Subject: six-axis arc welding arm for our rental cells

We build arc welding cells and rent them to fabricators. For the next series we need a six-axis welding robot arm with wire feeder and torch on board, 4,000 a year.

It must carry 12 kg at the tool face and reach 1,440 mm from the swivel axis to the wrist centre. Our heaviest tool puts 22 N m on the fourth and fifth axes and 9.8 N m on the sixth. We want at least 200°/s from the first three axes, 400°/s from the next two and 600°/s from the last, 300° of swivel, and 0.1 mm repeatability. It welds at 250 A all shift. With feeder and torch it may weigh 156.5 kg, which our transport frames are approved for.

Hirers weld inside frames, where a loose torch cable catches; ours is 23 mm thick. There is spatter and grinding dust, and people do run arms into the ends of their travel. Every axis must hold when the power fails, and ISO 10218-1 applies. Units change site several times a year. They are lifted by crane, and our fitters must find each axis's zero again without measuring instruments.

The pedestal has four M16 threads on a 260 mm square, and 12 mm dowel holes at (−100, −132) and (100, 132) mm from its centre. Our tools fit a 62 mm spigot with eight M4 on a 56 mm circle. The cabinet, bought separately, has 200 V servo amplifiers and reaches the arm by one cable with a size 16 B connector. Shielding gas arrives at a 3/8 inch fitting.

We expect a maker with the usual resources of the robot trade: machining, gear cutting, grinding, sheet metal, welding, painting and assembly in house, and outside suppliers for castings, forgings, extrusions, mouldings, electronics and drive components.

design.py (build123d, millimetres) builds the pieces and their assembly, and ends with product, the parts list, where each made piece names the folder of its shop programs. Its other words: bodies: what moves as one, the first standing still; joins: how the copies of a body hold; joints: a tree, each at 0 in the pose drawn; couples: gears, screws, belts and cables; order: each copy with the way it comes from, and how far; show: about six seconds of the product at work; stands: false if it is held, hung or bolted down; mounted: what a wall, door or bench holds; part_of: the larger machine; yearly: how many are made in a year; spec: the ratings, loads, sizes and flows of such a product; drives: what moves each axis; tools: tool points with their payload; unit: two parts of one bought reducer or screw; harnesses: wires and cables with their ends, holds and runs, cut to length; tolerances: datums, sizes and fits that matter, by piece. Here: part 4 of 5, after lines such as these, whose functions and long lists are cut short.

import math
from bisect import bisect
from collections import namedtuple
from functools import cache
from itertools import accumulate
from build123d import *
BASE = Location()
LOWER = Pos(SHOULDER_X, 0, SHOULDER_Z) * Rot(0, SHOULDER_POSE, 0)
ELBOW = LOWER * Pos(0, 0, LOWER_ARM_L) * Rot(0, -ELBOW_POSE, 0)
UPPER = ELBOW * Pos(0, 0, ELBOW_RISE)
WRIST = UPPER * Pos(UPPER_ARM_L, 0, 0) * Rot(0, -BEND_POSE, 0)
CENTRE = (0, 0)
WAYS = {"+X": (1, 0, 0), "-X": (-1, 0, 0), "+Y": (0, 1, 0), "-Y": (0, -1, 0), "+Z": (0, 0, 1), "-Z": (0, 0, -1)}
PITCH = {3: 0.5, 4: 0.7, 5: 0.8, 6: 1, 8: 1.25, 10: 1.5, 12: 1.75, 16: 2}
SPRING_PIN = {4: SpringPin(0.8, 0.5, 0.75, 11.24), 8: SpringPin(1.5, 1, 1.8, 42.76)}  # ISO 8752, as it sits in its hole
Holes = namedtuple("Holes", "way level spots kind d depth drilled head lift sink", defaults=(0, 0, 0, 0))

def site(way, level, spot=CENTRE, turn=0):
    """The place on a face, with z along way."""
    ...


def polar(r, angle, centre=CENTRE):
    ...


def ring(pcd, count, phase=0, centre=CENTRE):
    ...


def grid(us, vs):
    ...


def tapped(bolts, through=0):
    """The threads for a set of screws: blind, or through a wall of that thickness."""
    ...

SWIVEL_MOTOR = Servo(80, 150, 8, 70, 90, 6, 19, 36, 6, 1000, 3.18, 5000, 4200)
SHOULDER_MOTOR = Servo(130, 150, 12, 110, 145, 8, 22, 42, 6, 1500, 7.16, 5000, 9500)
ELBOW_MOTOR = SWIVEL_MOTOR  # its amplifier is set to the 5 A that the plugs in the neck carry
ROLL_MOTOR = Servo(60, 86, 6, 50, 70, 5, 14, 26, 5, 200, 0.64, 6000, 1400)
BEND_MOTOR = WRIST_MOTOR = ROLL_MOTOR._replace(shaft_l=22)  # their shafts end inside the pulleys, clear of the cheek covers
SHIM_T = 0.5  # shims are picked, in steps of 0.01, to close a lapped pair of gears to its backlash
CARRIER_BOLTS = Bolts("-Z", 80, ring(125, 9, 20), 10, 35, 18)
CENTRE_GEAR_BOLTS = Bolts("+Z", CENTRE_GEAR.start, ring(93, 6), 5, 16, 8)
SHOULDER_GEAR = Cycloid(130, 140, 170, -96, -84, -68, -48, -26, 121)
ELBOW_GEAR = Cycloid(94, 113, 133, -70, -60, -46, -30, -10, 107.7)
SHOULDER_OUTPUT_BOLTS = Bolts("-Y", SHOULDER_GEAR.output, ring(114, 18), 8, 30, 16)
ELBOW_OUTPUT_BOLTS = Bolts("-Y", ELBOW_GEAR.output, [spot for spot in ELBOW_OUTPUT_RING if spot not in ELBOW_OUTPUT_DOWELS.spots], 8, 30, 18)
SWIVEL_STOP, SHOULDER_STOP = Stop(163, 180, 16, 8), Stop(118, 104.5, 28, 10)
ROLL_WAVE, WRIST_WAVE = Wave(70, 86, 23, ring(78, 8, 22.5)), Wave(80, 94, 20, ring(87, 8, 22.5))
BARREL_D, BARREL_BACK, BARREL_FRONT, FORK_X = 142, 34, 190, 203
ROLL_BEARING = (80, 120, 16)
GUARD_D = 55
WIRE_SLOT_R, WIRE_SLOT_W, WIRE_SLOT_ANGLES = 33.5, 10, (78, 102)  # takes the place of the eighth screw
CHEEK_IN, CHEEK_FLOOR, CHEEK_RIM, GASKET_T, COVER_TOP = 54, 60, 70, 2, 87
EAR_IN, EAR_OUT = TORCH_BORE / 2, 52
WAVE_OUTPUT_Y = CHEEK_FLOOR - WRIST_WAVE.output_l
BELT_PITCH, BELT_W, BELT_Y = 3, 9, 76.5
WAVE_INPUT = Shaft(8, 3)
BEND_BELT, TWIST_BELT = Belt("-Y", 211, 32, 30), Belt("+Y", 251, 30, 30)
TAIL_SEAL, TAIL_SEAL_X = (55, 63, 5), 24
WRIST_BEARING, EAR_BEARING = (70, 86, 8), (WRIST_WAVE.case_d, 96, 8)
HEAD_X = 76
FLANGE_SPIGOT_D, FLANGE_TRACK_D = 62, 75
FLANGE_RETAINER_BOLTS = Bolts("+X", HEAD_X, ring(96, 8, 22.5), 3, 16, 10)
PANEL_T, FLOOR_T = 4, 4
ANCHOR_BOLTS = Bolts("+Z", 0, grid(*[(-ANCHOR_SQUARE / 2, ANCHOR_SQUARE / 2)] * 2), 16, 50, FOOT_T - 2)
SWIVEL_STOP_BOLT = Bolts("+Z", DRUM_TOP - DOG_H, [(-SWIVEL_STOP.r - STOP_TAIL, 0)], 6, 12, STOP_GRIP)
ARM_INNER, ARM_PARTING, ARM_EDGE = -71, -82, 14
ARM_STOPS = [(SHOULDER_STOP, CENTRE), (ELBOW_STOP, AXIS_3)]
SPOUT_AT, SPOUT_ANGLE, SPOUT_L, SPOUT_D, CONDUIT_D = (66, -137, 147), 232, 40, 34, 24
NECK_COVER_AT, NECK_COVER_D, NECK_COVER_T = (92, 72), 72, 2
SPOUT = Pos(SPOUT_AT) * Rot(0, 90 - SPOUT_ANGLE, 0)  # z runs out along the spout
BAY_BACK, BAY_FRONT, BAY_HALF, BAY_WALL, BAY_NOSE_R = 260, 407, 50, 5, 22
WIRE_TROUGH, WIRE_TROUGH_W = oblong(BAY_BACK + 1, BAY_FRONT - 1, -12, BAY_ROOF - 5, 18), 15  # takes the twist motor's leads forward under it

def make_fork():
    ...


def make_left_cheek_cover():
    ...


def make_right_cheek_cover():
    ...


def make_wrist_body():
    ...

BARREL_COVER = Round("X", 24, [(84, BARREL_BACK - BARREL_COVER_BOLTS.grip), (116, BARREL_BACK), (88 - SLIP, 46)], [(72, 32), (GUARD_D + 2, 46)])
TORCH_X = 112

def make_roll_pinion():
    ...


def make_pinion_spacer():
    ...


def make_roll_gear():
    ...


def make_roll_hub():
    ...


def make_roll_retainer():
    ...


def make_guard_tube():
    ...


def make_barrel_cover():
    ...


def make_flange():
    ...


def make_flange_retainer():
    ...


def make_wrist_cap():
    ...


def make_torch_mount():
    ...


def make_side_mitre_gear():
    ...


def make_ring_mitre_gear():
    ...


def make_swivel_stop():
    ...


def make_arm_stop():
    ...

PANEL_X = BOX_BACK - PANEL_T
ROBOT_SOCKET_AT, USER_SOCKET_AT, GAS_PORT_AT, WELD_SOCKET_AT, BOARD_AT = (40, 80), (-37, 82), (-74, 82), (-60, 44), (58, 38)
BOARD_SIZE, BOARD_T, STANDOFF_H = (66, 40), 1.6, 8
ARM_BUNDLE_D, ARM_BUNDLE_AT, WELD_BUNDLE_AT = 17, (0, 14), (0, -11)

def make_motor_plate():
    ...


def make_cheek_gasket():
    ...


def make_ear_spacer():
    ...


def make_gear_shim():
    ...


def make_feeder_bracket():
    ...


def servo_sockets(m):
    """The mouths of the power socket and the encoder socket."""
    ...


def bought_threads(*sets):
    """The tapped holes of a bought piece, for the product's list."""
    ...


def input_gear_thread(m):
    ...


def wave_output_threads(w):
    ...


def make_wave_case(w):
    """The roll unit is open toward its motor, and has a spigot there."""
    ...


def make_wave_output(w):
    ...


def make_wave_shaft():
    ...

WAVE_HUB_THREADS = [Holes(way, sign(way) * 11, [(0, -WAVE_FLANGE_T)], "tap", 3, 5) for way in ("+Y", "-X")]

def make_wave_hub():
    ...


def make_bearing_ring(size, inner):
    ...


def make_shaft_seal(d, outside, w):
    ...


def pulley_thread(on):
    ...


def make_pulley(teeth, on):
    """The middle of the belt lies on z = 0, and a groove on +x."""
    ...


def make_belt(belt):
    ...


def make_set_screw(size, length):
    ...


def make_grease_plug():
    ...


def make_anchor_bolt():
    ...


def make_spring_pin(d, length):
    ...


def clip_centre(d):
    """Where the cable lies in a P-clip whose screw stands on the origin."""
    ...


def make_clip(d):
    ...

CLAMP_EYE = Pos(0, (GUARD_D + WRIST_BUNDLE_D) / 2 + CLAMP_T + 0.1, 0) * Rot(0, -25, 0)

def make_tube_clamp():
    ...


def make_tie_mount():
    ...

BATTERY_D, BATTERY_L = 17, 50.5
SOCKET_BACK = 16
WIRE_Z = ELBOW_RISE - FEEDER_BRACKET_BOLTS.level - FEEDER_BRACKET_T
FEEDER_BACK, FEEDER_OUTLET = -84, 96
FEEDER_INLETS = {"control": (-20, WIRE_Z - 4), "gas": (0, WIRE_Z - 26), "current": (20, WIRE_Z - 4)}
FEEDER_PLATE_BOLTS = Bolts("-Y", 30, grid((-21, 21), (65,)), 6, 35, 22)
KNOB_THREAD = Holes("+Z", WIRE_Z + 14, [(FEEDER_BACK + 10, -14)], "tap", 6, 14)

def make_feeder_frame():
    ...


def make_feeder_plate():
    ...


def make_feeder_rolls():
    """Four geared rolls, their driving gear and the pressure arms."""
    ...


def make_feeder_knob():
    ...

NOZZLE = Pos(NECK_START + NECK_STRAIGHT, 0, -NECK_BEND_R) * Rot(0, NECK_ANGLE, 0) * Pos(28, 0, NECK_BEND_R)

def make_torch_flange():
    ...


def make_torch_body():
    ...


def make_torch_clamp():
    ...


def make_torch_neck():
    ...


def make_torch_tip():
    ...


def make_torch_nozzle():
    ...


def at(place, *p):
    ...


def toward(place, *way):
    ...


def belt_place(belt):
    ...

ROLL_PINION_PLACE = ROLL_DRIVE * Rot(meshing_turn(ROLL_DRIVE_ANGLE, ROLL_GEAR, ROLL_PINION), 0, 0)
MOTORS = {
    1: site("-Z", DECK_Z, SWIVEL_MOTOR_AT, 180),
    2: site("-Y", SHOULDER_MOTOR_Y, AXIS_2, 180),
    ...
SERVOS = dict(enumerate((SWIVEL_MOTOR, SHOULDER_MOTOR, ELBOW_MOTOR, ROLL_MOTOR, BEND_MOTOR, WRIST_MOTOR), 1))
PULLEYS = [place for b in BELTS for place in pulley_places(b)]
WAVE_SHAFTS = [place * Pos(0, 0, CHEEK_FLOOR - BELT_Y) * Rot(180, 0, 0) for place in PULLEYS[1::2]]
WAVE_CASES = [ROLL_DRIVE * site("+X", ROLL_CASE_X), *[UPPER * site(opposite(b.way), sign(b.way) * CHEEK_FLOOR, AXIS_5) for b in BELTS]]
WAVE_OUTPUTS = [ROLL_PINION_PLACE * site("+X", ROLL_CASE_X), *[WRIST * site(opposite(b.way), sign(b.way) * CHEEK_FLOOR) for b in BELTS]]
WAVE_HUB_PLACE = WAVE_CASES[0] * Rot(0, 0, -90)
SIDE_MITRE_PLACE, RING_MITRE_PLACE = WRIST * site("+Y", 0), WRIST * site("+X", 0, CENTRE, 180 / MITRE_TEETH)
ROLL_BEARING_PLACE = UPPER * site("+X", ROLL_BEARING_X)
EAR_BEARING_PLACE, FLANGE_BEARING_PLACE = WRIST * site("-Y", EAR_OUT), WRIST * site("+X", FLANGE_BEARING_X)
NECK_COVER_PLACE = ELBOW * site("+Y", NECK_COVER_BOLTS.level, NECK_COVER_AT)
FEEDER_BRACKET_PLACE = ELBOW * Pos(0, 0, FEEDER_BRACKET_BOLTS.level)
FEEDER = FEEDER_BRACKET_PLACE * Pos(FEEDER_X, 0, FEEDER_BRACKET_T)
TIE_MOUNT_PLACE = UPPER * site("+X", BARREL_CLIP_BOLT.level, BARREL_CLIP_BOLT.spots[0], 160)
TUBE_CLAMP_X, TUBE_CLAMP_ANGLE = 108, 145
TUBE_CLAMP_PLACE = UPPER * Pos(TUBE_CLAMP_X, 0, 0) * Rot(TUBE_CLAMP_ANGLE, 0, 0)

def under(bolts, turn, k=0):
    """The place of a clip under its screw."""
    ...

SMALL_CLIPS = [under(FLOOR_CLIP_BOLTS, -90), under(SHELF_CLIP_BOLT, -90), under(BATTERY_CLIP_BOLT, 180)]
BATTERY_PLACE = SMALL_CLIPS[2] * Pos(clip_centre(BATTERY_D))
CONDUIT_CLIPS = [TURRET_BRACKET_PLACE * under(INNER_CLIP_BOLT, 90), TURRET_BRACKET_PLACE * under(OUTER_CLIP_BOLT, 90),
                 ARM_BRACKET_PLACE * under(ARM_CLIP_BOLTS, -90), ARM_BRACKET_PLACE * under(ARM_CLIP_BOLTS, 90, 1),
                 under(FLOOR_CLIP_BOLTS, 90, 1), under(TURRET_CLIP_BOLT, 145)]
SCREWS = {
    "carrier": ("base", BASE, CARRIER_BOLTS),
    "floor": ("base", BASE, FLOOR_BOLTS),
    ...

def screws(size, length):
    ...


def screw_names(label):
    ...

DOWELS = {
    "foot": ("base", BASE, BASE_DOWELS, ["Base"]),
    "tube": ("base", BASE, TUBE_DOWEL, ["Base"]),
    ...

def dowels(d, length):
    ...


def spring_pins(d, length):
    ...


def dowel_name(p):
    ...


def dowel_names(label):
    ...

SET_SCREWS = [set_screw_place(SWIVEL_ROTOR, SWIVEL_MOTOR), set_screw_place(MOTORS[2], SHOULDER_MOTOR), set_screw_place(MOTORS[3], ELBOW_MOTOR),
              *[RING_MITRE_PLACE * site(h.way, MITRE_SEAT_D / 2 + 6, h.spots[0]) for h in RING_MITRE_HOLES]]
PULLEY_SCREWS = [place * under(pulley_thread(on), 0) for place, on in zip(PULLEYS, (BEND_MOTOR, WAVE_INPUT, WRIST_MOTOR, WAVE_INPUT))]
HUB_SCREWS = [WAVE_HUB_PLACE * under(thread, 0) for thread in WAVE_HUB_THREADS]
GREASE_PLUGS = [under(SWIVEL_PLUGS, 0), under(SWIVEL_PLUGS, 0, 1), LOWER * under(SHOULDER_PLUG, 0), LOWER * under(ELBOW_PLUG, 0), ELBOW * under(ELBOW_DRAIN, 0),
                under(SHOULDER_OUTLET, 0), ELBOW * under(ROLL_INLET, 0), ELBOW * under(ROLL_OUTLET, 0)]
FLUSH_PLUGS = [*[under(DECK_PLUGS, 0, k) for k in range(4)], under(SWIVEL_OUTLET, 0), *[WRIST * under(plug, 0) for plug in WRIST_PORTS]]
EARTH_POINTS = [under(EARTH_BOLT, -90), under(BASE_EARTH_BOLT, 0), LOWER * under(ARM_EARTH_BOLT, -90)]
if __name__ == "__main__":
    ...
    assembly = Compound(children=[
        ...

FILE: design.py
        WAVE_CASES[0] * make_wave_case(ROLL_WAVE),  # Strain wave case-1
        WAVE_OUTPUTS[0] * make_wave_output(ROLL_WAVE),  # Strain wave output-1
        WAVE_HUB_PLACE * make_wave_hub(),  # Wave generator hub-1
        WAVE_CASES[1] * make_wave_case(WRIST_WAVE),  # Bend reducer case-1
        WAVE_OUTPUTS[1] * make_wave_output(WRIST_WAVE),  # Bend reducer output-1
        WAVE_SHAFTS[0] * make_wave_shaft(),  # Bend reducer input-1
        WAVE_CASES[2] * make_wave_case(WRIST_WAVE),  # Twist reducer case-1
        WAVE_OUTPUTS[2] * make_wave_output(WRIST_WAVE),  # Twist reducer output-1
        WAVE_SHAFTS[1] * make_wave_shaft(),  # Twist reducer input-1
        ROLL_PINION_PLACE * make_pinion_spacer(),  # Pinion spacer-1
        ROLL_PINION_PLACE * make_roll_pinion(),  # Roll pinion-1
        UPPER * make_roll_gear(),  # Roll gear-1
        UPPER * make_roll_hub(),  # Roll hub-1
        ROLL_BEARING_PLACE * make_bearing_ring(ROLL_BEARING, True),  # Roll bearing inner ring-1
        ROLL_BEARING_PLACE * make_bearing_ring(ROLL_BEARING, False),  # Roll bearing outer ring-1
        UPPER * make_roll_retainer(),  # Roll retainer-1
        UPPER * site("-X", FORK_X - 2) * make_shaft_seal(90, 110, 8),  # Roll seal-1
        UPPER * make_guard_tube(),  # Guard tube-1
        UPPER * make_barrel_cover(),  # Barrel cover-1
        UPPER * site("+X", BARREL_COVER.start) * make_shaft_seal(GUARD_D, 72, 8),  # Guard seal-1
        TUBE_CLAMP_PLACE * make_tube_clamp(),  # Tube clamp-1
        TIE_MOUNT_PLACE * make_tie_mount(),  # Tie mount-1
        UPPER * make_fork(),  # Fork-1
        *[MOTORS[k] * make_motor_plate() for k in (5, 6)],  # Motor plate
        PULLEYS[0] * make_pulley(BEND_BELT.driver, BEND_MOTOR),  # Large pulley-1
        PULLEYS[2] * make_pulley(TWIST_BELT.driver, WRIST_MOTOR),  # Twist pulley-1
        *[place * make_pulley(BEND_BELT.driven, WAVE_INPUT) for place in PULLEYS[1::2]],  # Pulley
        belt_place(BEND_BELT) * make_belt(BEND_BELT),  # Bend belt-1
        belt_place(TWIST_BELT) * make_belt(TWIST_BELT),  # Twist belt-1
        *[UPPER * site("-Y", y) * make_cheek_gasket() for y in (-CHEEK_RIM, CHEEK_RIM + GASKET_T)],  # Cheek gasket
        UPPER * make_right_cheek_cover(),  # Right cheek cover-1
        UPPER * make_left_cheek_cover(),  # Left cheek cover-1
        WRIST * make_wrist_body(),  # Wrist body-1
        WRIST * make_wrist_cap(),  # Wrist cap-1
        EAR_BEARING_PLACE * make_bearing_ring(EAR_BEARING, True),  # Ear bearing inner ring-1
        EAR_BEARING_PLACE * make_bearing_ring(EAR_BEARING, False),  # Ear bearing outer ring-1
        SIDE_MITRE_PLACE * make_side_mitre_gear(),  # Side mitre gear-1
        SIDE_MITRE_PLACE * Pos(0, 0, WAVE_OUTPUT_Y - SHIM_T) * make_gear_shim(),  # Gear shim-1
        WRIST * site("+Y", EAR_OUT) * make_ear_spacer(),  # Ear spacer-1
        WRIST * site("+X", TAIL_SEAL_X) * make_shaft_seal(*TAIL_SEAL),  # Tail seal-1
        RING_MITRE_PLACE * make_ring_mitre_gear(),  # Ring mitre gear-1
        FLANGE_BEARING_PLACE * make_bearing_ring(WRIST_BEARING, True),  # Flange bearing inner ring-1
        FLANGE_BEARING_PLACE * make_bearing_ring(WRIST_BEARING, False),  # Flange bearing outer ring-1
        WRIST * make_flange_retainer(),  # Flange retainer-1
        WRIST * site("-X", HEAD_X + FLANGE_RETAINER_BOLTS.grip) * make_shaft_seal(FLANGE_TRACK_D, 90, 8),  # Flange seal-1
        WRIST * make_flange(),  # Flange-1
        WRIST * make_torch_mount(),  # Torch mount-1
        WRIST * make_torch_flange(),  # Torch flange-1
        WRIST * make_torch_body(),  # Torch body-1
        WRIST * make_torch_clamp(),  # Torch clamp-1
        WRIST * make_torch_neck(),  # Torch neck-1
        WRIST * NOZZLE * make_torch_tip(),  # Torch tip-1
        WRIST * NOZZLE * make_torch_nozzle(),  # Torch nozzle-1
        FEEDER_BRACKET_PLACE * make_feeder_bracket(),  # Feeder bracket-1
        FEEDER * make_feeder_frame(),  # Feeder frame-1
        FEEDER * make_feeder_plate(),  # Feeder plate-1
        FEEDER * make_feeder_rolls(),  # Feeder rolls-1
        FEEDER * under(KNOB_THREAD, 0) * make_feeder_knob(),  # Feeder knob-1
        *[place * make_clip(ARM_BUNDLE_D) for place in SMALL_CLIPS],  # Small clip
        *[place * make_clip(CONDUIT_D) for place in CONDUIT_CLIPS],  # Conduit clip
        site("+Z", SWIVEL_STOP_BOLT.level, CENTRE, SWIVEL_STOP.angle) * Pos(SWIVEL_STOP.r, 0, 0) * make_swivel_stop(),  # Swivel stop-1
        *[LOWER * site("+Y", ARM_INNER, axis, -stop.angle) * Pos(stop.r, 0, 0) * make_arm_stop() for stop, axis in ARM_STOPS],  # Arm stop
        *[place * make_set_screw(8, 8) for place in FLUSH_PLUGS],  # Flush plug
        *[place * make_grease_plug() for place in GREASE_PLUGS],  # Grease plug
        *[place * make_set_screw(5, 6) for place in SET_SCREWS],  # Set screw M5
        *[place * make_set_screw(3, 4) for place in PULLEY_SCREWS + HUB_SCREWS],  # Set screw M3
        *dowels(4, 8),  # Dowel 4x8
        *dowels(6, 16),  # Dowel 6x16
        *dowels(12, 32),  # Dowel 12x32
        *spring_pins(4, 10),  # Spring pin 4x10
        *spring_pins(4, 22),  # Spring pin 4x22
        *spring_pins(8, 20),  # Spring pin 8x20
        *[Pos(*spot, ANCHOR_BOLTS.grip) * make_anchor_bolt() for spot in ANCHOR_BOLTS.spots],  # Anchor bolt
        *screws(3, 6),  # Screw M3x6
        *screws(3, 8),  # Screw M3x8
        *screws(3, 12),  # Screw M3x12
        *screws(3, 16),  # Screw M3x16
        *screws(3, 25),  # Screw M3x25
        *screws(4, 6),  # Screw M4x6
        *screws(4, 8),  # Screw M4x8
        *screws(4, 10),  # Screw M4x10
        *screws(4, 12),  # Screw M4x12
        *screws(4, 16),  # Screw M4x16
        *screws(4, 25),  # Screw M4x25
        *screws(5, 12),  # Screw M5x12
        *screws(5, 14),  # Screw M5x14
        *screws(5, 16),  # Screw M5x16
        *screws(5, 20),  # Screw M5x20
        *screws(5, 25),  # Screw M5x25
        *screws(6, 12),  # Screw M6x12
        *screws(6, 16),  # Screw M6x16
        *screws(6, 20),  # Screw M6x20
        *screws(6, 35),  # Screw M6x35
        *screws(6, 80),  # Screw M6x80
        *screws(8, 22),  # Screw M8x22
        *screws(8, 30),  # Screw M8x30
        *screws(8, 35),  # Screw M8x35
        *screws(10, 35),  # Screw M10x35
    ])

# ---------------------------------------------------------------- Wiring

# Supplies, all from the controller's cabinet through the robot socket; it has the fuses, and its stop circuit cuts the amplifiers and the brakes' 24 V.
#   Motors 1 to 6: one 200 V servo amplifier each (U, V, W, PE), set to 6.4, 8.6, 5, 1.6, 1.6 and 1.6 A, through the socket's power module, in the arm harness
#   Brakes 1 to 6: one 24 V brake driver each, 0.3 to 0.8 A, in the arm harness
#   Encoders 1 to 6: 5 V, 0.1 A each, and one serial pair each, through the encoder link, the battery board and a screened cable
#   Turn counters: 3.6 V from the cell on the connector plate, behind a diode and 100 ohms
#   Earth: one link from the socket's frame to the connector plate and one to the base; motor 3's PE loops through a ring on the lower arm;
#     each motor's PE bonds the casting that it is screwed to; the PEs of three motors meet in a splice, and go on to one pole of the power module
#   Screens: each encoder cable's drain wire (FG) runs from the encoder's case to the board, whose standoffs and link earth it
# From the welding source through the weld socket, the gas port and the user socket, in the weld harness:
#   welding current 250 A without end, shielding gas, and 24 V for the feeder's motor (4 A), its encoder, gas valve and the shock sensor
MOTOR_AMPS, BRAKE_AMPS, ENCODER_AMPS = (6.4, 8.6, 5, 1.6, 1.6, 1.6), (0.4, 0.8, 0.4, 0.3, 0.3, 0.3), 0.1
WELD_AMPS = 250
PHASES = {"U": "red", "V": "white", "W": "black", "PE": "green-yellow"}
COLOURS = ("white", "brown", "green", "yellow", "grey", "pink", "bare")
FEEDER_CABLES = (("FEED+", "FEED-") * 3, ("FEED+", "FEED-", "GAS+", "GAS-", "ARC SENSE", "PE"), ("TACHO+", "TACHO-", "TACHO A", "TACHO B", "SHOCK+", "SHOCK-"))


def encoder_nets(k):
    return "FG", "VBAT", "GND", "+5V", "GND", f"DATA{k}P", f"DATA{k}N"


LINK_NETS = ("+5V", *(name for k in SERVOS for name in encoder_nets(k)[-2:]), "GND", "FG")


def plug(on, by, place, mouth, out, row=(0, 0, 1), **more):
    return {"on": on, "by": by, "at": at(place, *mouth), "out": toward(place, *out), "row": toward(place, *row), **more}


def contacts(on, by, centre, spots, **more):
    """Single contacts on the back of a socket."""
    pins = {str(pin): at(Pos(PANEL_X + SOCKET_BACK, *centre), 0, *spot) for pin, spot in enumerate(spots, 1)}
    return plug(on, by, Pos(PANEL_X, *centre), (SOCKET_BACK, 0, 0), (1, 0, 0), pins=pins, **more)


# The robot socket's frame has four places. The power module takes two: one half for motors 1 to 3, and one for motors 4 to 6
Module = namedtuple("Module", "poles volts amps mm2 columns rows")  # columns, rows: the contacts in one place
POWER_MODULE = Module(20, 500, 16, 4, (-3.5, 3.5), 5)
BRAKE_MODULE, ENCODER_MODULE = Module(12, 250, 10, 2.5, (-4, 0, 4), 4), Module(17, 160, 10, 2.5, (-4, 0, 4), 5)
POWER_HALVES, EARTH_POLE = ("arm", "wrist"), POWER_MODULE.poles // 2

def module_centre(k):
    return ROBOT_SOCKET_AT[0] + 15 * (k - 2.5), ROBOT_SOCKET_AT[1]


def module(k, m):
    spots = grid(m.columns, [24 * row / (m.rows - 1) - 12 for row in range(m.rows)])
    return contacts("Robot socket-1", "ferrule", module_centre(k), spots, amps=m.amps, mm2=m.mm2)


def module_rating(m):
    return f"{m.poles} poles, {m.volts} V {m.amps} A"


def frame_earth(side):
    return plug("Robot socket-1", "screw", Pos(PANEL_X, *ROBOT_SOCKET_AT), (SOCKET_BACK, side * 36, 0), (1, 0, 0))


def earth_ring(label, place):
    return plug(screw_names(label)[0], "ring M4", place, (0, 0, 1), (1, 0, 0))


def inline(harness, name, side):
    """One half of a plug pair between the arm harness and another."""
    by, where, along = INLINE[name]
    return {"by": by, "at": at(ELBOW, *where), "out": toward(ELBOW, *(side * v for v in along)), "row": toward(ELBOW, 0, 1, 0),
            "mates": f"{harness}.{name}", "body": "elbow"}


def hold(place, where, along, **by):
    return {"at": at(place, *where), "along": toward(place, *along), **by}


def clip(name, places, k, d):
    return hold(places[k - 1], clip_centre(d), (0, 1, 0), by=f"{name}-{k}")


def led(place, *points):
    return [at(place, *p) for p in points]


def motor_plugs(*numbers, **more):
    ends = {}
    for k in numbers:
        name, (power, signal) = ("Swivel", "Shoulder", "Elbow", "Roll", "Bend", "Wrist")[k - 1], servo_sockets(SERVOS[k])
        kinds = (("stator", "Micro-Fit 2x3", power), ("stator", "JST PHD 2x4", signal)) if k > 3 else (("brake", "M17 7", power), ("encoder", "M12 8", signal))
        for use, (part, by, mouth) in zip("me", kinds):
            ends[f"{use}{k}"] = plug(f"{name} motor {part}-1", by, MOTORS[k], mouth, (1, 0, 0), keyed="reaches its own motor only", **more)
    return ends


def poles(end, first=1, count=6):
    return [f"{end}.{pin}" for pin in range(first, first + count)]


def socket_poles(k):
    half = POWER_HALVES[k > 3]
    return [*poles(half, 3 * ((k - 1) % 3) + 1, 3), f"{half} earths.1", *poles("brakes", 2 * k - 1, 2)]


def motor_wires(k, starts, ends):
    phase_size, earth_size = ("AWG16", "AWG16") if k < 3 else ("AWG18", "AWG18") if k == 3 else ("AWG24", "AWG18")
    wires = [("PE", earth_size, colour, 0) if phase == "PE" else (f"{phase}{k}", phase_size, colour, MOTOR_AMPS[k - 1]) for phase, colour in PHASES.items()]
    wires += [(f"BRAKE{k}{pole}", "AWG24", colour, BRAKE_AMPS[k - 1]) for pole, colour in (("+", "yellow"), ("-", "blue"))]
    return [[net, start, end, f"{size} PTFE 600 V {colour}", amps] for (net, size, colour, amps), start, end in zip(wires, starts, ends)]


def encoder_cable(k, start, end, first_pins=(1, 1)):
    """Three pairs, and the screen's drain wire as a seventh core."""
    return {"kind": "7x0.08 screened robot cable", "from": start, "to": end,
            "cores": [[name, *(str(pin + core) for pin in first_pins), COLOURS[core - 1], ENCODER_AMPS * (core in (3, 4))] for core, name in enumerate(encoder_nets(k))]}


def to_motor(k, tails, *way):
    """The run from a hold to the breakout at a motor, and the tails to its two plugs."""
    return [{"via": [*way, f"y{k}"], "cover": "sleeve"}, *({"via": [f"y{k}", tail, f"{use}{k}"], "cover": "sleeve"} for use, tail in zip("me", tails))]


# Plug pairs under the elbow cover and behind the neck cover part the wiring into modules; their housings pass the spout
INLINE = {"m56": ("Micro-Fit 2x6", (62, -137, 208), (0, 0, 1)), "e56": ("Micro-Fit 2x7", (75, -137, 208), (0, 0, 1)),
          "mi3": ("Micro-Fit 2x3", (104, -8, 108), (0, 0, -1)), "ei3": ("Micro-Fit 2x4", (90, -8, 108), (0, 0, -1))}
ARM_POLES = {1: poles("m1"), 2: poles("m2"), 3: [*poles("mi3", 1, 3), "earth.1", *poles("mi3", 5, 2)], 4: poles("m4"), 5: poles("m56"), 6: poles("m56", 7)}

# Through axis 1 both harnesses lie loose, without a sleeve, so that each wire, rope and cable twists by itself
ARM_HARNESS = {
    "name": "Arm", "after": "@floor plate",
    "ends": {
        "arm": module(1, POWER_MODULE), "wrist": module(2, POWER_MODULE), "brakes": module(3, BRAKE_MODULE), "earth": earth_ring("arm earth", EARTH_POINTS[2]),
        **{f"{half} earths": hold(BASE, (-198, module_centre(k)[0], 66), (1, 0, -0.7), by="splice") for k, half in enumerate(POWER_HALVES, 1)},
        **{f"b{k}": {"board": "Battery board-1", "ref": f"J{k}", "keyed": "numbered sleeves"} for k in SERVOS},
        **motor_plugs(1, 2, 4), **{name: inline("Wrist" if "56" in name else "Elbow lead", name, -1) for name in INLINE},
    },
    "holds": {
        "panel": hold(BASE, (-150, 30, 38), (1, -0.3, -0.3)),
        "floor": clip("Small clip", SMALL_CLIPS, 1, ARM_BUNDLE_D),
        "cover": clip("Small clip", SMALL_CLIPS, 2, ARM_BUNDLE_D),
        "y1": hold(BASE, (-122, 78, 310), (1, 0.3, 0.3)),
        "y2": hold(BASE, (-22, 104, 432), (1, 0, 0.8)),
        "turret": clip("Conduit clip", CONDUIT_CLIPS, 1, CONDUIT_D),
        "lower arm": clip("Conduit clip", CONDUIT_CLIPS, 3, CONDUIT_D),
        "spout": hold(ELBOW * SPOUT, (0, 0, SPOUT_L - 6), (0, 0, 1), by="Spout bush-1"),
        "neck": hold(ELBOW, (92, -62, 156), (0, 1, 0)),
    },
    "runs": [
        *[[half, 44, f"{half} earths", 60, "panel"] for half in POWER_HALVES], ["brakes", 106, "panel"], *[[f"b{k}", 90 + 3 * k, "panel"] for k in SERVOS],
        {"via": ["panel", 76, "floor"], "cover": "ties"},
        ["floor", 424, *led(BASE, (-16, 14, 34), (*ARM_BUNDLE_AT, 85), (*ARM_BUNDLE_AT, 200), (-4, 18, 258), (-46, 29, 286)), "cover"],
        *to_motor(1, (50, 76), "cover", 130, [-150, 30, 286], [-162, 58, 302]),
        *to_motor(2, (58, 85), "y1", 180, [-80, 100, 352]),
        {"via": ["cover", 315, *led(BASE, (-138, -10, 277), (-146, -80, 279), (-120, -128, 281), (-84, -139, 277), (-48, -140, 250)), "turret"], "cover": "sleeve"},
        {"via": ["turret", 625, *led(BASE, (66, -148, 266), (108, -152, 375), (50, -154, 495)), "lower arm"], "cover": "conduit 18"},
        ["lower arm", 72, "earth"],
        {"via": ["lower arm", 425, *led(LOWER, (-64, -166, 440), (-22, -160, 600)), "spout"], "cover": "conduit 18"},
        ["spout", 80, "m4"], *[["spout", 90, end] for end in ("e4", "m56", "e56")],
        {"via": ["spout", 120, *led(ELBOW, (80, -118, 156)), "neck"], "cover": "sleeve"},
        *[{"via": ["neck", 79, *led(ELBOW, (95, -36, 152)), end], "cover": "sleeve"} for end in ("mi3", "ei3")],
    ],
    "wires": [*(wire for k in SERVOS for wire in motor_wires(k, socket_poles(k), ARM_POLES[k])), ["PE", "earth.1", "mi3.4", "AWG18 PTFE 600 V green-yellow"],
              *[["PE", f"{half}.{EARTH_POLE}", f"{half} earths.1", "AWG14 PTFE 600 V green-yellow"] for half in POWER_HALVES]],
    "cables": [encoder_cable(k, f"b{k}", end, (1, 8 if k == 6 else 1)) for k, end in zip(SERVOS, ("e1", "e2", "ei3", "e4", "e56", "e56"))],
}
ELBOW_LEAD = {
    "name": "Elbow lead", "after": "@neck cover",
    "ends": {**{name: inline("Arm", name, 1) for name in ("mi3", "ei3")}, **motor_plugs(3, row=(0, 1, 0), exit=toward(MOTORS[3], 0, 0, 1))},
    "holds": {"y3": hold(NECK_COVER_PLACE, (0, 0, NECK_COVER_T / 2), (0, 0, 1), by="Grommet-1")},
    "runs": [["mi3", 80, "y3"], ["ei3", 80, "y3"], *({"via": ["y3", length, end], "cover": "sleeve"} for end, length in (("m3", 142), ("e3", 163)))],
    "wires": motor_wires(3, poles("mi3"), poles("m3")),
    "cables": [encoder_cable(3, "ei3", "e3")],
}

# The wrist's wires cross axis 4 as a sleeved coil, which winds up and opens by a sixth. It is wound on the bench, tied to the barrel cover, slid
# over the guard tube with it, and clamped through the open tub. Its plugs pass the slot in gear, hub and fork, and reach out of the cheeks
COIL_R, COIL_START, COIL_END, COIL_X = 38.5, 86, TUBE_CLAMP_ANGLE - 3 * 360, (57, TUBE_CLAMP_X - 5)
COIL = [(COIL_X[0] + (COIL_X[1] - COIL_X[0]) * (angle - COIL_START) / (COIL_END - COIL_START), *polar(COIL_R, angle)) for angle in range(COIL_START - 40, COIL_END + 30, -40)]
WRIST_HARNESS = {
    "name": "Wrist", "after": "@barrel cover",
    "ends": {**{name: inline("Arm", name, 1) for name in ("m56", "e56")}, **motor_plugs(5, 6)},
    "holds": {
        "tub": hold(ELBOW, (66, -100, 257), (0, 1, 0)),
        "barrel": hold(UPPER, (COIL_X[0], *polar(37.5, COIL_START)), (0, *polar(1, COIL_START + 90)), tie="Tie mount-1", after="Tie mount-1"),
        "tube": hold(TUBE_CLAMP_PLACE * CLAMP_EYE, (0, 0, 0), (0, 0, 1), by="Tube clamp-1"),
        "fork": hold(UPPER, (244, 0, WIRE_SLOT_R), (1, 0, 0)),
        "y6": hold(UPPER, (345, BAY_HALF - WIRE_TROUGH_W / 2, -7), (1, 0, 0)),
    },
    "runs": [
        ["m56", 60, "tub"], ["e56", 61, "tub"], {"via": ["tub", 115, "barrel"], "cover": "sleeve"},
        {"via": ["barrel", 680, *led(UPPER, *COIL), "tube"], "cover": "sleeve"},
        {"via": ["tube", 155, *led(UPPER, (138, 0, WIRE_SLOT_R), (200, 0, WIRE_SLOT_R)), "fork"], "cover": "sleeve"},
        *[["fork", 110, *led(UPPER, (272, -22, z), (296, -40, z)), end] for end, z in (("m5", 43), ("e5", 31))],
        {"via": ["fork", 146, *led(UPPER, (268, 22, 33), (279, 44, 13), (307, 43, -7)), "y6"], "cover": "sleeve"},
        ["y6", 100, *led(UPPER, (378, 36, 18)), "m6"],
        ["y6", 130, *led(UPPER, (380, 43, -9), (401, 43, 12), (380, 43, 33)), "e6"],
    ],
    "wires": [wire for k in (5, 6) for wire in motor_wires(k, ARM_POLES[k], poles(f"m{k}"))],
    "cables": [encoder_cable(5, "e56", "e5"), encoder_cable(6, "e56", "e6", (8, 1))],
}
ENCODER_LINK = {
    "name": "Encoder link", "after": "Battery board-1",
    "ends": {"socket": module(4, ENCODER_MODULE), "board": {"board": "Battery board-1", "ref": "J7"}},
    "runs": [{"via": ["socket", 100, [-212, 80, 56], "board"], "cover": "ties"}],
    "wires": [[name, f"socket.{LINK_NETS.index(name) + 1}", f"board.{LINK_NETS.index(name) + 1}", f"AWG26 {colour}", len(SERVOS) * ENCODER_AMPS * (name != "FG")]
              for name, colour in (("+5V", "red"), ("GND", "black"), ("FG", "green"))],
    "cables": [{"kind": "2x0.08 twisted pair", "d": 2, "from": "socket", "to": "board",
                "cores": [[name, *[str(LINK_NETS.index(name) + 1)] * 2, colour] for name, colour in zip(encoder_nets(k)[-2:], (COLOURS[k - 1], "blue"))]} for k in SERVOS],
}
BATTERY_LEAD = {
    "name": "Battery lead", "after": "Battery board-1",
    "ends": {"cell": plug("Battery-1", "lead", BATTERY_PLACE, (0, -BATTERY_L / 2, 0), (0, -1, 0), (1, 0, 0), pitch=2), "board": {"board": "Battery board-1", "ref": "J8"}},
    "runs": [["cell", 100, [-228, -12, 80], [-220, 8, 50], "board"]],
    "wires": [["CELL1", "cell.1", "board.1", "AWG26 red", 0.001], ["GND", "cell.2", "board.2", "AWG26 black", 0.001]],
}
EARTH_LINKS = [{
    "name": name, "after": screw_names(label)[0], "ends": {"socket": frame_earth(side), "ring": earth_ring(label, place)},
    "runs": [["socket", 130, *way, "ring"]], "wires": [["PE", "socket.1", "ring.1", "2.5 mm2 flex green-yellow"]],
} for name, label, place, side, way in (("Plate earth", "earth", EARTH_POINTS[0], -1, ([-222, -4, 70], [-226, -28, 30], [-246, -35, 26])),
                                        ("Base earth", "base earth", EARTH_POINTS[1], 1, ([-220, 70, 94], [-214, 30, 99])))]

WELD_HARNESS = {
    "name": "Weld", "after": "@floor plate",
    "ends": {
        "source": plug("Weld socket-1", "screw", BASE, (PANEL_X + SOCKET_BACK, *WELD_SOCKET_AT), (1, 0, 0), amps=400, mm2=95),
        "bottle": plug("Gas port-1", "fitting", BASE, (PANEL_X + SOCKET_BACK + 4, *GAS_PORT_AT), (1, 0, 0)),
        "user": contacts("User socket-1", "solder", USER_SOCKET_AT, ring(16, 12) + ring(8, 6)),
        **{name: plug("Feeder plate-1", by, FEEDER, (FEEDER_BACK - 8, *FEEDER_INLETS[name]), (-1, 0, 0), **more)
           for name, by, more in (("current", "mould", dict(amps=400, mm2=95)), ("gas", "fitting", {}), ("control", "M17 18", {}))},
    },
    "holds": {
        "panel": hold(BASE, (-132, -26, 33), (1, 0.35, -0.35)),
        "floor": clip("Conduit clip", CONDUIT_CLIPS, 5, CONDUIT_D),
        "shelf": clip("Conduit clip", CONDUIT_CLIPS, 6, CONDUIT_D),
        "turret": clip("Conduit clip", CONDUIT_CLIPS, 2, CONDUIT_D),
        "lower arm": clip("Conduit clip", CONDUIT_CLIPS, 4, CONDUIT_D),
    },
    "runs": [
        ["source", 121, "panel"], ["bottle", 135, "panel"], ["user", 130, "panel"],
        {"via": ["panel", 54, "floor"], "cover": "ties"},
        ["floor", 505, *led(BASE, (-16, -12, 36), (*WELD_BUNDLE_AT, 90), (*WELD_BUNDLE_AT, 200), (6, -12, 250), (-34, -16, 276), (-90, -26, 238)), "shelf"],
        {"via": ["shelf", 205, *led(BASE, (-166, -126, 222), (-138, -174, 220)), "turret"], "cover": "sleeve"},
        {"via": ["turret", 665, *led(BASE, (51, -180, 222), (140, -184, 323), (67, -184, 452)), "lower arm"], "cover": "sleeve"},
        {"via": ["lower arm", 775, *led(LOWER, (-112, -190, 470), (-186, -190, 630)), *led(ELBOW, (-246, -150, 84), (-300, -70, 150)), "control"], "cover": "sleeve"},
        *[{"via": ["lower arm", length, *led(LOWER, (-100, y - 200, 474), (-180, y - 200, 634)), *led(ELBOW, (-380, y - 190, 102), (-400, y - 110, 160)), end],
           "cover": "sleeve"} for end, y, length in (("gas", 4, 905), ("current", 16, 880))],
    ],
    "wires": [["WELD+", "source.1", "current.1", "25 mm2 silicone black", round(WELD_AMPS / 3)]] * 3,  # three ropes in one ferrule at each end
    # The gas line stands under the regulator's pressure as far as the feeder's valve
    "cables": [{"kind": "PU hose 6x4, black", "d": 6, "from": "bottle", "to": "gas"},
               *[{"kind": "6x0.25 screened robot cable", "from": "user", "to": "control",
                  "cores": [[name, *[str(6 * k + core + 1)] * 2, PHASES.get(name, COLOURS[core]), 1 if "FEED" in name else 0.1] for core, name in enumerate(nets)]}
                 for k, nets in enumerate(FEEDER_CABLES)]],
}
# Liner, gas hose, five copper ropes and the shock sensor's pair lie loose in one sleeve, so that they bear the wrist's twist
TORCH_CABLE = {
    "name": "Torch cable",
    "ends": {"feeder": plug("Feeder plate-1", "mould", FEEDER, (FEEDER_OUTLET, 0, WIRE_Z), (1, 0, 0), pitch=2),
             "torch": plug("Torch flange-1", "mould", WRIST, (TORCH_X - 8, 0, 0), (-1, 0, 0), pitch=2)},
    "runs": [{"via": ["feeder", 785, *led(UPPER, (100, 0, 0), (240, 0, -10), (320, 0, -17), (400, 0, -14), (530, 0, 40), (604, 0, 44), (638, 0, -20)), "torch"], "cover": "sleeve"}],
    "wires": [*[["WELD+", f"feeder.{pin}", f"torch.{pin}", "16 mm2 silicone black", WELD_AMPS / 5] for pin in range(1, 6)],
              ["SHOCK+", "feeder.6", "torch.6", "AWG24 PTFE red", 0.1], ["SHOCK-", "feeder.7", "torch.7", "AWG24 PTFE blue", 0.1]],
    "cables": [{"kind": kind, "d": 5, "from": "feeder", "to": "torch"} for kind in ("silicone hose, black", "steel spiral wire liner hose, grey")],
}

# ---------------------------------------------------------------- Product

BLUE = "#0868c4 paint"


def made(material, finish, *names):
    return {name: {"folder": name.lower().replace(" ", "_"), "material": material, "finish": finish} for name in names}


def bought(name, material, finish, grams, **more):
    return {"bought": name, "material": material, "finish": finish, "grams": grams, **more}


def spring_pin_piece(d, length):
    grams = round(7.85 * make_spring_pin(d, length).volume / 1000, 1)
    return bought(f"slotted spring pin ISO 8752 {d} x {length}, heavy duty, {SPRING_PIN[d].shear} kN", "spring steel", "oiled spring steel", grams)


def servo_pieces(prefix, m):
    seal = "" if m is WRIST_MOTOR else "shaft oil seal, "  # the shafts of motors 1 to 4 stand in grease
    name = f"AC servo motor {m.frame} frame, 200 V, {m.watts} W, {m.torque} N m, up to {m.rpm} rpm, with {seal}24 V spring brake and absolute encoder"
    return {f"{prefix} motor stator": bought(name, "steel", "black paint", round(0.55 * m.grams)),
            f"{prefix} motor rotor": bought(name, "steel", "ground steel", round(0.2 * m.grams)),
            f"{prefix} motor brake": bought(name, "steel", "black paint", round(0.21 * m.grams)),
            f"{prefix} motor encoder": bought(name, "PBT-GF30", "black plastic", round(0.04 * m.grams))}


def cycloid_pieces(prefix, name, g, bolts, m, grams):
    return {f"{prefix} reducer case": bought(name, "steel", BLUE, grams[0]),
            f"{prefix} reducer output": bought(name, "steel", "ground steel", grams[1], threads=bought_threads(tapped(bolts))),
            f"{prefix} reducer input": bought(name, "steel", "blackened steel", grams[2], threads=bought_threads(input_gear_thread(m))),
            f"{prefix} O-ring": bought(f"O-ring {g.case_d - 4} x 2, NBR 70", "rubber NBR", "black rubber", 2)}


def wave_pieces(prefix, name, w, grams):
    return {f"{prefix} case": bought(name, "steel", "steel", grams[0]),
            f"{prefix} output": bought(name, "steel", "ground steel", grams[1], threads=bought_threads(wave_output_threads(w)))}


def bearing_pieces(prefix, name, grams):
    return {f"{prefix} bearing {side} ring": bought(name, "bearing steel", "ground steel", grams / 2) for side in ("inner", "outer")}


def male(d, start, end):
    return {"male": True, "d": d, "pitch": PITCH[d], "from": [0, 0, start], "to": [0, 0, end]}


SWIVEL_UNIT = "hollow cycloidal reducer with main bearings, flange 222, 32.54 to 1, 490 N m"
ROLL_UNIT = "strain wave reducer with crossed roller bearing and Oldham hub, flange 86, 50 to 1, 25 N m, 56 at peak"
BEND_UNIT = "strain wave reducer size 20, sealed unit with crossed roller bearing, flange 94, 80 to 1, 34 N m, 74 at peak"
TWIST_UNIT = "strain wave reducer size 20, sealed unit with crossed roller bearing, flange 94, 30 to 1, 15 N m, 27 at peak"
TORCH = "air-cooled robot MIG torch 350 A with shock sensor"
WIRE_FEEDER = "four-roll robot wire feeder 24 V 100 W with gas valve"
PIECES = {
    **made("ductile iron", BLUE, "Base", "Turret"),
    **made("aluminium A356", BLUE, "Lower arm", "Elbow housing", "Fork", "Wrist body"),  # the foundry treats them to T6; that is no step of the shop's
    **made("aluminium A380", BLUE, "Elbow cover", "Left cheek cover", "Right cheek cover"),
    **made("aluminium 6061-T6", BLUE, "Barrel cover", "Roll retainer", "Wrist cap", "Flange retainer"),
    **made("aluminium A356", "aluminium", "Gear case"),
    **made("aluminium 6061-T6", "aluminium", "Motor adapter"),
    **made("phenolic laminate", "#b9a888 plastic", "Torch mount"),
    **made("case-hardening steel 16MnCr5", "steel", "Side mitre gear", "Ring mitre gear"),
    **made("steel DC01", "steel", "Gear shim", "Case shim"),
    **made("alloy steel 42CrMo4", "steel", "Centre gear", "Swivel pinion", "Roll pinion", "Roll gear", "Pinion spacer", "Roll hub"),
    **made("alloy steel 42CrMo4", "blackened steel", "Flange"),
    **made("steel C45", "blackened steel", "Cable tube", "Guard tube"),
    **made("steel DC01", BLUE, "Connector plate", "Floor plate", "Turret cover", "Neck cover", "Arm bracket", "Turret bracket"),
    **made("steel DC01", "zinc steel", "Motor plate", "Ear spacer"),
    **made("foam", "black rubber", "Motor collar", "Cable plug"),
    **made("mild steel S235", "black paint", "Feeder bracket"),
    **made("rubber NBR", "black rubber", "Cheek gasket", "Swivel stop", "Arm stop"),
    **made("FR4", "green plastic", "Battery board"),
    **servo_pieces("Swivel", SWIVEL_MOTOR), **servo_pieces("Shoulder", SHOULDER_MOTOR), **servo_pieces("Elbow", ELBOW_MOTOR),
    **servo_pieces("Roll", ROLL_MOTOR), **servo_pieces("Bend", BEND_MOTOR), **servo_pieces("Wrist", WRIST_MOTOR),
    "Swivel reducer case": bought(SWIVEL_UNIT, "steel", "blackened steel", 4400),
    "Swivel reducer carrier": bought(SWIVEL_UNIT, "steel", "ground steel", 9400, threads=bought_threads(tapped(CARRIER_BOLTS))),
    "Swivel reducer input": bought(SWIVEL_UNIT, "steel", "steel", 800, threads=bought_threads(tapped(CENTRE_GEAR_BOLTS, 12))),
    "Tube O-ring": bought("O-ring 62 x 2, NBR 70", "rubber NBR", "black rubber", 1),
    "Swivel O-ring": bought("O-ring 178 x 2, NBR 70", "rubber NBR", "black rubber", 2),
    **cycloid_pieces("Shoulder", "cycloidal reducer with main bearings, flange 170, 121 to 1, 600 N m", SHOULDER_GEAR, SHOULDER_OUTPUT_BOLTS, SHOULDER_MOTOR, (2000, 6500, 400)),
    **cycloid_pieces("Elbow", "cycloidal reducer with main bearings, flange 133, 107.7 to 1, 245 N m", ELBOW_GEAR, ELBOW_OUTPUT_BOLTS, ELBOW_MOTOR, (1400, 2400, 350)),
    **wave_pieces("Strain wave", ROLL_UNIT, ROLL_WAVE, (330, 240)),
    **wave_pieces("Bend reducer", BEND_UNIT, WRIST_WAVE, (530, 280)),
    **wave_pieces("Twist reducer", TWIST_UNIT, WRIST_WAVE, (530, 280)),
    "Wave generator hub": bought(ROLL_UNIT, "steel", "steel", 120, threads=bought_threads(*WAVE_HUB_THREADS)),
    "Bend reducer input": bought(BEND_UNIT, "steel", "steel", 140),
    "Twist reducer input": bought(TWIST_UNIT, "steel", "steel", 140),
    **bearing_pieces("Tube", "thin deep groove ball bearing, bore 60, outside 78, 10 wide, clearance C3", 104),
    **bearing_pieces("Roll", "preloaded crossed roller bearing, bore 80, outside 120, 16 wide", 700),
    **bearing_pieces("Ear", "thin section bearing 80 x 96 x 8, radial, sealed", 115),
    **bearing_pieces("Flange", "thin crossed roller bearing 70 x 86 x 8", 110),
    "Tube seal": bought("rotary shaft seal 60 x 72 x 8, type A, nbr", "rubber", "black rubber", 22),
    "Roll seal": bought("rotary shaft seal 90 x 110 x 8, type A, nbr", "rubber", "black rubber", 52),
    "Guard seal": bought("rotary shaft seal 55 x 72 x 8, type A, nbr", "rubber", "black rubber", 30),
    "Tail seal": bought("rotary shaft seal 55 x 63 x 5, single lip, nbr", "rubber", "black rubber", 7),
    "Gear seal": bought("rotary shaft seal 85 x 100 x 7, type A, nbr", "rubber", "black rubber", 32),
    "End cap": bought("gearbox end cap 47 x 4, nbr on steel", "rubber", "black rubber", 9),
    "Tube bush": bought("push-in cable bushing for a 54 mm hole", "PA6", "black plastic", 4),
    "Earth washer": bought("toothed lock washer DIN 6798 for M4", "steel", "zinc steel", 0.2),
    "Spout bush": bought("slit rubber bush for 24 mm corrugated conduit", "rubber", "black rubber", 4),
    "Flange seal": bought("rotary shaft seal 75 x 90 x 8, type A, nbr", "rubber", "black rubber", 34),
    **{name: bought(f"timing pulley HTD 3M, {teeth} teeth, 9 mm belt, bore {on.shaft}, keyway", "aluminium 6061", "aluminium", grams, threads=bought_threads(pulley_thread(on)))
       for name, teeth, on, grams in (("Large pulley", BEND_BELT.driver, BEND_MOTOR, 22), ("Twist pulley", TWIST_BELT.driver, WRIST_MOTOR, 19),
                                      ("Pulley", BEND_BELT.driven, WAVE_INPUT, 21))},
    **{name: bought(f"timing belt round-tooth 3 mm, 9 wide, endless, {b.teeth * BELT_PITCH} long, {b.teeth} teeth", "rubber", "black rubber", 14, flexible=True)
       for name, b in (("Bend belt", BEND_BELT), ("Twist belt", TWIST_BELT))},
    "Torch flange": bought(TORCH, "aluminium", "aluminium", 200),
    "Torch body": bought(TORCH, "PA6-GF30", "black plastic", 620),
    "Torch clamp": bought(TORCH, "aluminium", "aluminium", 230),
    "Torch neck": bought(TORCH, "copper", "#1c1c30 plastic", 130),
    "Torch tip": bought(TORCH, "brass", "brass", 55),
    "Torch nozzle": bought(TORCH, "copper", "nickel", 60),
    "Feeder frame": bought(WIRE_FEEDER, "PA6-GF30", "black plastic", 2500, threads=bought_threads(tapped(FEEDER_PLATE_BOLTS))),
    "Feeder plate": bought(WIRE_FEEDER, "aluminium", "dark grey paint", 800, threads=bought_threads(KNOB_THREAD)),
    "Feeder rolls": bought(WIRE_FEEDER, "steel", "chrome", 700),
    "Feeder knob": bought(WIRE_FEEDER, "PA6", "black plastic", 30, threads=[male(KNOB_THREAD.d, 0, -10)]),
    "Robot socket": bought(f"heavy-duty modular bulkhead socket, size 16 B: double crimp module for power (Han EEE type) of {module_rating(POWER_MODULE)}; "
                           f"for the 24 V and 5 V circuits one of {module_rating(BRAKE_MODULE)} and one of {module_rating(ENCODER_MODULE)}", "aluminium", "grey paint", 300),
    "User socket": bought("M23 flange socket, 19 poles, solder cups", "zinc", "nickel", 70),
    "Weld socket": bought("insulated welding current panel socket 70-95, 400 A", "PA6-GF30", "black plastic", 110),
    "Gas port": bought("bulkhead fitting M16, 3/8 inch to 6 mm hose", "brass", "brass", 60, threads=[male(16, 0, SOCKET_BACK)]),
    "Gas port nut": {"bought": "ISO4035 M16"},
    "Battery": bought("lithium thionyl chloride cell ER17505 3.6 V, not rechargeable, with leads", "steel", "white plastic", 26),
    "Standoff": bought("hexagon standoff M3 x 8, male and female", "brass", "nickel", 2,
                       threads=[male(3, 0, -PANEL_T), *bought_threads(Holes("+Z", STANDOFF_H, [CENTRE], "tap", 3, 6))]),
    **{name: bought(f"P-clip {d} mm, steel, M4", "steel", "zinc steel", d) for name, d in (
        ("Small clip", ARM_BUNDLE_D), ("Conduit clip", CONDUIT_D))},
    "Tube clamp": bought("worm-drive pipe clip 55 mm with a lined cable eye that opens", "steel", "zinc steel", 22),
    "Tie mount": bought("screw-on cable tie mount M4", "PA6", "white plastic", 1),
    "Grommet": bought("slit rubber grommet 7 x 16 x 2", "rubber", "black rubber", 2),
    "Blanking cap": bought("rubber blanking cap for a 24 mm hole", "rubber", "black rubber", 9),
    "Grease plug": bought("screw plug M8 with sealing collar", "steel", "zinc steel", 5, threads=[male(8, 0, -8)]),
    "Flush plug": {"bought": "ISO4026 M8x8"},
    **{dowel_name(p): spring_pin_piece(p.d, p.length) if p.slotted else {"bought": f"ISO2338 {p.d}x{p.length}"} for _, _, p, _ in DOWELS.values()},
    "Set screw M5": {"bought": "ISO4026 M5x6"},
    "Set screw M3": {"bought": "ISO4026 M3x4"},
    "Anchor bolt": bought("socket head anchor bolt M16 x 50, 12.9, with captive washer", "steel", "blackened steel", 120, hosted=True,
                          threads=[male(ANCHOR_BOLTS.size, -4, -ANCHOR_BOLTS.grip)]),
    **{f"Screw M{b.size}x{b.length}": {"bought": f"ISO4762 M{b.size}x{b.length}", "finish": BLUE if (b.size, b.length) == (8, 30) else "blackened steel"}
       for _, _, b in SCREWS.values()},
}


def copies(name, *numbers):
    return [f"{name}-{k}" for k in numbers]


def firsts(*names):
    return [f"{name}-1" for name in names]


def servo_case(prefix):
    return [f"{prefix} motor {part}-1" for part in ("stator", "brake", "encoder")]


def servo(prefix):
    return [*servo_case(prefix), f"{prefix} motor rotor-1"]


def rings(prefix):
    return firsts(f"{prefix} bearing inner ring", f"{prefix} bearing outer ring")


BODIES = {
    "base": firsts("Base"),
    "turret": [*firsts("Turret", "Swivel reducer case", "Swivel O-ring", "Tube seal", "Turret cover", "Blanking cap", "Turret bracket",
                       "Shoulder reducer case", "Shoulder O-ring", "Cable plug"),
               *servo_case("Swivel"), *servo_case("Shoulder"), "Small clip-2", *copies("Conduit clip", 1, 2, 6), *copies("Grease plug", 1, 2, 6)],
    "centre gear": firsts("Centre gear", "Swivel reducer input", "Tube bearing outer ring"),
    "swivel rotor": firsts("Swivel motor rotor", "Swivel pinion", "Set screw M5"),
    "shoulder rotor": [*firsts("Shoulder motor rotor", "Shoulder reducer input"), "Set screw M5-2"],
    "lower arm": [*firsts("Lower arm", "Shoulder reducer output", "Elbow reducer output", "Arm bracket"),
                  *copies("Conduit clip", 3, 4), *copies("Arm stop", 1, 2), *copies("Grease plug", 3, 4), "Earth washer-3"],
    "elbow": [*firsts("Elbow housing", "Elbow reducer case", "Elbow O-ring", "Elbow cover", "Spout bush", "Neck cover", "Grommet", "Gear case", "Motor adapter",
                      "Motor collar", "Strain wave case", "Roll bearing outer ring", "Roll retainer", "Roll seal", "Barrel cover", "Guard seal", "Tie mount",
                      "Feeder bracket", "Feeder frame", "Feeder plate", "Feeder rolls", "Feeder knob", "Case shim", "End cap", "Gear seal"),
              *servo_case("Elbow"), *servo_case("Roll"), *copies("Grease plug", 5, 7, 8)],
    "elbow rotor": [*firsts("Elbow motor rotor", "Elbow reducer input"), "Set screw M5-3"],
    "roll pinion": firsts("Roll pinion", "Pinion spacer", "Strain wave output"),
    "roll rotor": firsts("Roll motor rotor", "Wave generator hub") + copies("Set screw M3", 5, 6),
    "upper arm": [*firsts("Fork", "Roll hub", "Roll gear", "Roll bearing inner ring", "Guard tube", "Tube clamp", "Bend belt", "Twist belt", "Left cheek cover",
                          "Right cheek cover", "Ear bearing inner ring", "Ear spacer", "Bend reducer case", "Twist reducer case"),
                  *servo_case("Bend"), *servo_case("Wrist"), *copies("Motor plate", 1, 2), *copies("Cheek gasket", 1, 2)],
    "bend input": firsts("Bend reducer input", "Pulley") + ["Set screw M3-2"],
    "bend rotor": firsts("Bend motor rotor", "Large pulley", "Set screw M3"),
    "twist input": ["Twist reducer input-1", "Pulley-2", "Set screw M3-4"],
    "twist rotor": ["Wrist motor rotor-1", "Twist pulley-1", "Set screw M3-3"],
    "wrist": [*firsts("Wrist body", "Wrist cap", "Ear bearing outer ring", "Flange bearing outer ring", "Flange retainer", "Flange seal", "Tail seal",
                      "Bend reducer output"), *copies("Flush plug", 6, 7)],
    "twist gear": firsts("Side mitre gear", "Gear shim", "Twist reducer output"),
    "flange": firsts("Flange", "Ring mitre gear", "Flange bearing inner ring", "Torch mount", "Torch flange", "Torch body", "Torch clamp",
                     "Torch neck", "Torch tip", "Torch nozzle") + copies("Set screw M5", 4, 5),
}
for label, (owner, _, _) in SCREWS.items():
    BODIES[owner] += screw_names(label)
for label, (owner, *_) in DOWELS.items():
    BODIES[owner] += dowel_names(label)


def hinge(name, on, moves, place, axis=(0, 0, 1), limits=None, pose=0):
    limit = {"range": [v - pose for v in limits]} if limits else {}
    return {"name": name, "type": "hinge", "on": on, "moves": moves, "at": at(place, 0, 0, 0), "axis": toward(place, *axis), **limit}


def put(names, place=BASE, way="+Z", travel=60):
    return {"put": [names] if isinstance(names, str) else names, "from": toward(place, *WAYS[way]), "travel": travel}


def led_in(name, place, *moves):
    """What comes in round a corner; the moves run from its place outward."""
    return {"put": [name], "path": [[round(math.hypot(*move) * v, 3) for v in toward(place, *move)] for move in moves]}


def screw_in(label, travel=0):
    _, frame, bolts = SCREWS[label]
    return put(screw_names(label), frame, bolts.way, travel or bolts.length + 1)


def pin(label):
    _, frame, pins, _ = DOWELS[label]
    return put(dowel_names(label), frame, pins.way, pins.length + 1)


def group(name, first, steps, place, way, travel):
    """What is built on the bench, and then put in as one."""
    return [{"group": name, "steps": [{"put": [first] if isinstance(first, str) else first}, *steps]}, put("@" + name, place, way, travel)]


def geared_motor(k, prefix, gear, travel=90):
    steps = [put(gear, MOTORS[k]), put(f"Set screw M5-{k}", SET_SCREWS[k - 1], "+Z", 10)]
    return [*group(f"motor {k}", servo(prefix), steps, MOTORS[k], "-Z", travel), screw_in(f"motor {k}")]


def wrist_reducer(k, prefix, belt, pulley, *more):
    i = k - 4
    return [*group(f"reducer {k}", [f"{prefix} reducer {part}-1" for part in ("case", "output", "input")], [
        put(pulley, UPPER, belt.way, 30), put(f"Set screw M3-{2 * i}", PULLEY_SCREWS[2 * i - 1], "+Z", 50), *more], UPPER, belt.way, 60), screw_in(f"wave case {k}")]


def wrist_drive(k, prefix, belt, belt_name, motor_pulley):
    i = k - 4
    return [
        *group(f"motor {k}", servo(prefix), [put(f"Motor plate-{i}", MOTORS[k]), screw_in(f"motor {k}"), put(motor_pulley, MOTORS[k]),
                                             put(f"Set screw M3-{2 * i - 1}", PULLEY_SCREWS[2 * i - 2], "+Z", 6)], UPPER, belt.way, 125),
        {"put": [belt_name], "in_place": "wound"}, screw_in(f"motor plate {k}"),
    ]


ORDER = [
    {"put": ["Base-1"]}, put("Swivel stop-1"), screw_in("swivel stop"), pin("tube"), pin("foot"), put([*copies("Flush plug", 1, 2, 3, 4), "Tube bush-1"], BASE, "-Z", 20),
    put("Flush plug-5", BASE, "+Y"), put("Earth washer-2", BASE, "-X"), screw_in("base earth"),
    *group("swivel reducer", firsts("Swivel reducer carrier", "Swivel reducer case", "Swivel reducer input"), [
        *group("cable tube", "Cable tube-1", [put("Tube O-ring-1", travel=130)], BASE, "-Z", 130),
        *group("centre gear", "Centre gear-1", [put(rings("Tube"))], BASE, "+Z", 60), screw_in("centre gear"), put("Swivel O-ring-1"),
        *group("turret", "Turret-1", [put("Tube seal-1", BASE, "-Z")], BASE, "+Z", 90), screw_in("swivel case")], BASE, "+Z", 90),
    screw_in("carrier"), put(copies("Grease plug", 1, 2, 6), travel=15), put("Tube bush-2"),
    *geared_motor(1, "Swivel", "Swivel pinion-1", 400),
    *group("shoulder reducer", firsts("Shoulder reducer case", "Shoulder reducer output"), [put("Shoulder O-ring-1", BASE, "+Y")], BASE, "-Y", 60),
    screw_in("shoulder case"), *geared_motor(2, "Shoulder", "Shoulder reducer input-1"),
    *group("lower arm", "Lower arm-1", [put(copies("Arm stop", 1, 2), LOWER, "+Y"), screw_in("arm stops"), put("Earth washer-3", LOWER, "-Y"), screw_in("arm earth")], LOWER, "-Y", 40),
    screw_in("shoulder output"), put(copies("Grease plug", 3, 4), LOWER, "-Y", 30),
    *group("elbow", firsts("Elbow reducer case", "Elbow reducer output"), [
        put("Elbow O-ring-1", ELBOW, "+Y"), put("Elbow housing-1", ELBOW, "+Y", 90), screw_in("elbow case"), put(copies("Grease plug", 5, 8), ELBOW, "+Y"),
        put("Grease plug-7", ELBOW), put("Gear seal-1", ELBOW, "+X", 80), pin("gear case"), pin("elbow output")], ELBOW, "+Y", 40),

    screw_in("elbow output"), *geared_motor(3, "Elbow", "Elbow reducer input-1"),
    *group("roll spindle", "Roll hub-1", [put(rings("Roll"), UPPER, "-X"), put("Roll gear-1", UPPER, "-X")], UPPER, "+X", 70),
    put("Roll retainer-1", UPPER, "+X"), screw_in("roll retainer"), put("Roll seal-1", UPPER, "+X"),
    put("Fork-1", UPPER, "+X"), screw_in("fork"), put("Guard tube-1", UPPER, "-X", 150), put("Tube clamp-1", UPPER, "-X", 100),
    *group("barrel cover", "Barrel cover-1", [put("Guard seal-1", UPPER, "-X"), put("Tie mount-1", UPPER, "+X"), screw_in("tie mount")], UPPER, "-X", 50),
    screw_in("barrel cover"), put("Case shim-1", UPPER, "-Y"),
    *group("roll drive", firsts("Strain wave case", "Strain wave output"), [
        put("Pinion spacer-1", UPPER, "+X"), *group("gear case", "Gear case-1", [put("Roll pinion-1", UPPER, "+Y", 90)], UPPER, "+X", 60),
        pin("roll pinion"), screw_in("roll pinion"), put("End cap-1", UPPER, "+X"), put("Motor adapter-1", UPPER, "-X"), screw_in("roll case"),
        *group("motor 4", servo("Roll"), [put("Wave generator hub-1", UPPER, "+X"), *[put(f"Set screw M3-{k}", place, "+Z", 30) for k, place in enumerate(HUB_SCREWS, 5)]],
               UPPER, "-X", 60), screw_in("motor 4"), put("Motor collar-1", UPPER, "-X")], UPPER, "-Y", 60),
    screw_in("gear case"),
    *group("wrist", "Flange-1", [
        put(rings("Flange"), WRIST, "-X"), put("Ring mitre gear-1", WRIST, "-X"), *[put(f"Set screw M5-{k}", SET_SCREWS[k - 1], "+Z", 15) for k in (4, 5)],
        *group("wrist body", "Wrist body-1", [pin("bend output"), put("Tail seal-1", WRIST, "+X")], WRIST, "-X", 60),
        put("Flange retainer-1", WRIST, "+X"), screw_in("flange retainer"), put("Flange seal-1", WRIST, "+X"),
        put("Flush plug-6", WRIST), put("Flush plug-7", WRIST, "-Z"), put(rings("Ear"), WRIST, "+Y"), put("Ear spacer-1", WRIST, "+Y")], UPPER, "+X", 120),
    *wrist_reducer(5, "Bend", BEND_BELT, "Pulley-1"), screw_in("bend output"), put("Wrist cap-1", WRIST, "+Y"),
    *wrist_reducer(6, "Twist", TWIST_BELT, "Pulley-2", put("Gear shim-1", UPPER, "-Y"), put("Side mitre gear-1", UPPER, "-Y"), pin("side mitre"), screw_in("side mitre")),
    # The twist motor goes in first, while it can slide forward to take its belt.
    *wrist_drive(6, "Wrist", TWIST_BELT, "Twist belt-1", "Twist pulley-1"), *wrist_drive(5, "Bend", BEND_BELT, "Bend belt-1", "Large pulley-1"),
    put("Conduit clip-6", travel=80), screw_in("turret clip", 80),
    *group("turret bracket", "Turret bracket-1", [put("Conduit clip-1", BASE, "+Y"), screw_in("inner clip"), put("Conduit clip-2", BASE, "-Y"),
                                                  screw_in("outer clip")], BASE, "+Z", 20), screw_in("turret bracket"),
    *group("arm bracket", "Arm bracket-1", [put(copies("Conduit clip", 3, 4), LOWER, "-X"), screw_in("arm clips")], LOWER, "-Y", 20), screw_in("arm bracket"),
    *group("turret cover", "Turret cover-1", [put("Blanking cap-1"), put("Small clip-2"), screw_in("cover clip")], BASE, "+Z", 20), screw_in("turret cover"),
    # Both harnesses are clipped to the floor plate and threaded up from below before it is screwed on; the elbow cover is slipped over the conduit
    # before the plugs under it are mated.
    *group("floor plate", "Floor plate-1", [put(["Small clip-1", "Conduit clip-5"]), screw_in("floor clips")], BASE, "-Z", 40), screw_in("floor"),
    put("Cable plug-1", travel=15),
    *group("connector plate", "Connector plate-1", [
        put(firsts("Robot socket", "User socket", "Weld socket", "Gas port"), BASE, "-X"), screw_in("robot socket"), screw_in("user socket"), screw_in("weld socket"),
        put("Gas port nut-1", BASE, "+X"), put("Small clip-3", BASE, "+X"), put("Battery-1", BASE, "-Z"), screw_in("battery clip"),
        put("Earth washer-1", BASE, "+X"), screw_in("earth"),
        put(copies("Standoff", 1, 2, 3, 4), BASE, "+X"), put("Battery board-1", BASE, "+X"), screw_in("board")], BASE, "-X", 40), screw_in("panel"),
    put("Elbow cover-1", ELBOW, "-Y"), screw_in("elbow cover"), put("Spout bush-1", ELBOW * SPOUT, "+Z", 16),
    *group("neck cover", "Neck cover-1", [put("Grommet-1", ELBOW, "+Y")], ELBOW, "+Y", 20), screw_in("neck cover"),
    put("Cheek gasket-1", UPPER, "-Y"), put("Right cheek cover-1", UPPER, "-Y"), screw_in("cheek cover 5"),
    put("Cheek gasket-2", UPPER, "+Y"), put("Left cheek cover-1", UPPER, "+Y"), screw_in("cheek cover 6"),
    put("Feeder bracket-1", ELBOW, "+Z", 20), screw_in("feeder bracket"),
    *group("feeder", "Feeder frame-1", [put("Feeder plate-1", ELBOW, "-Y"), screw_in("feeder plate"), put("Feeder rolls-1", ELBOW, "-Y"),
                                        put("Feeder knob-1", ELBOW)], ELBOW, "+Z", 60), screw_in("feeder", 160),
    pin("tool"), put("Torch mount-1", WRIST, "+X"), screw_in("torch mount"),
    put(firsts("Torch flange", "Torch body", "Torch clamp", "Torch neck", "Torch tip", "Torch nozzle"), WRIST, "+X"), screw_in("torch"),
    *[led_in(f"Anchor bolt-{k}", BASE, (0, 0, 60), (0, y, 0)) for k, (_, y) in enumerate(ANCHOR_BOLTS.spots, 1)],
]
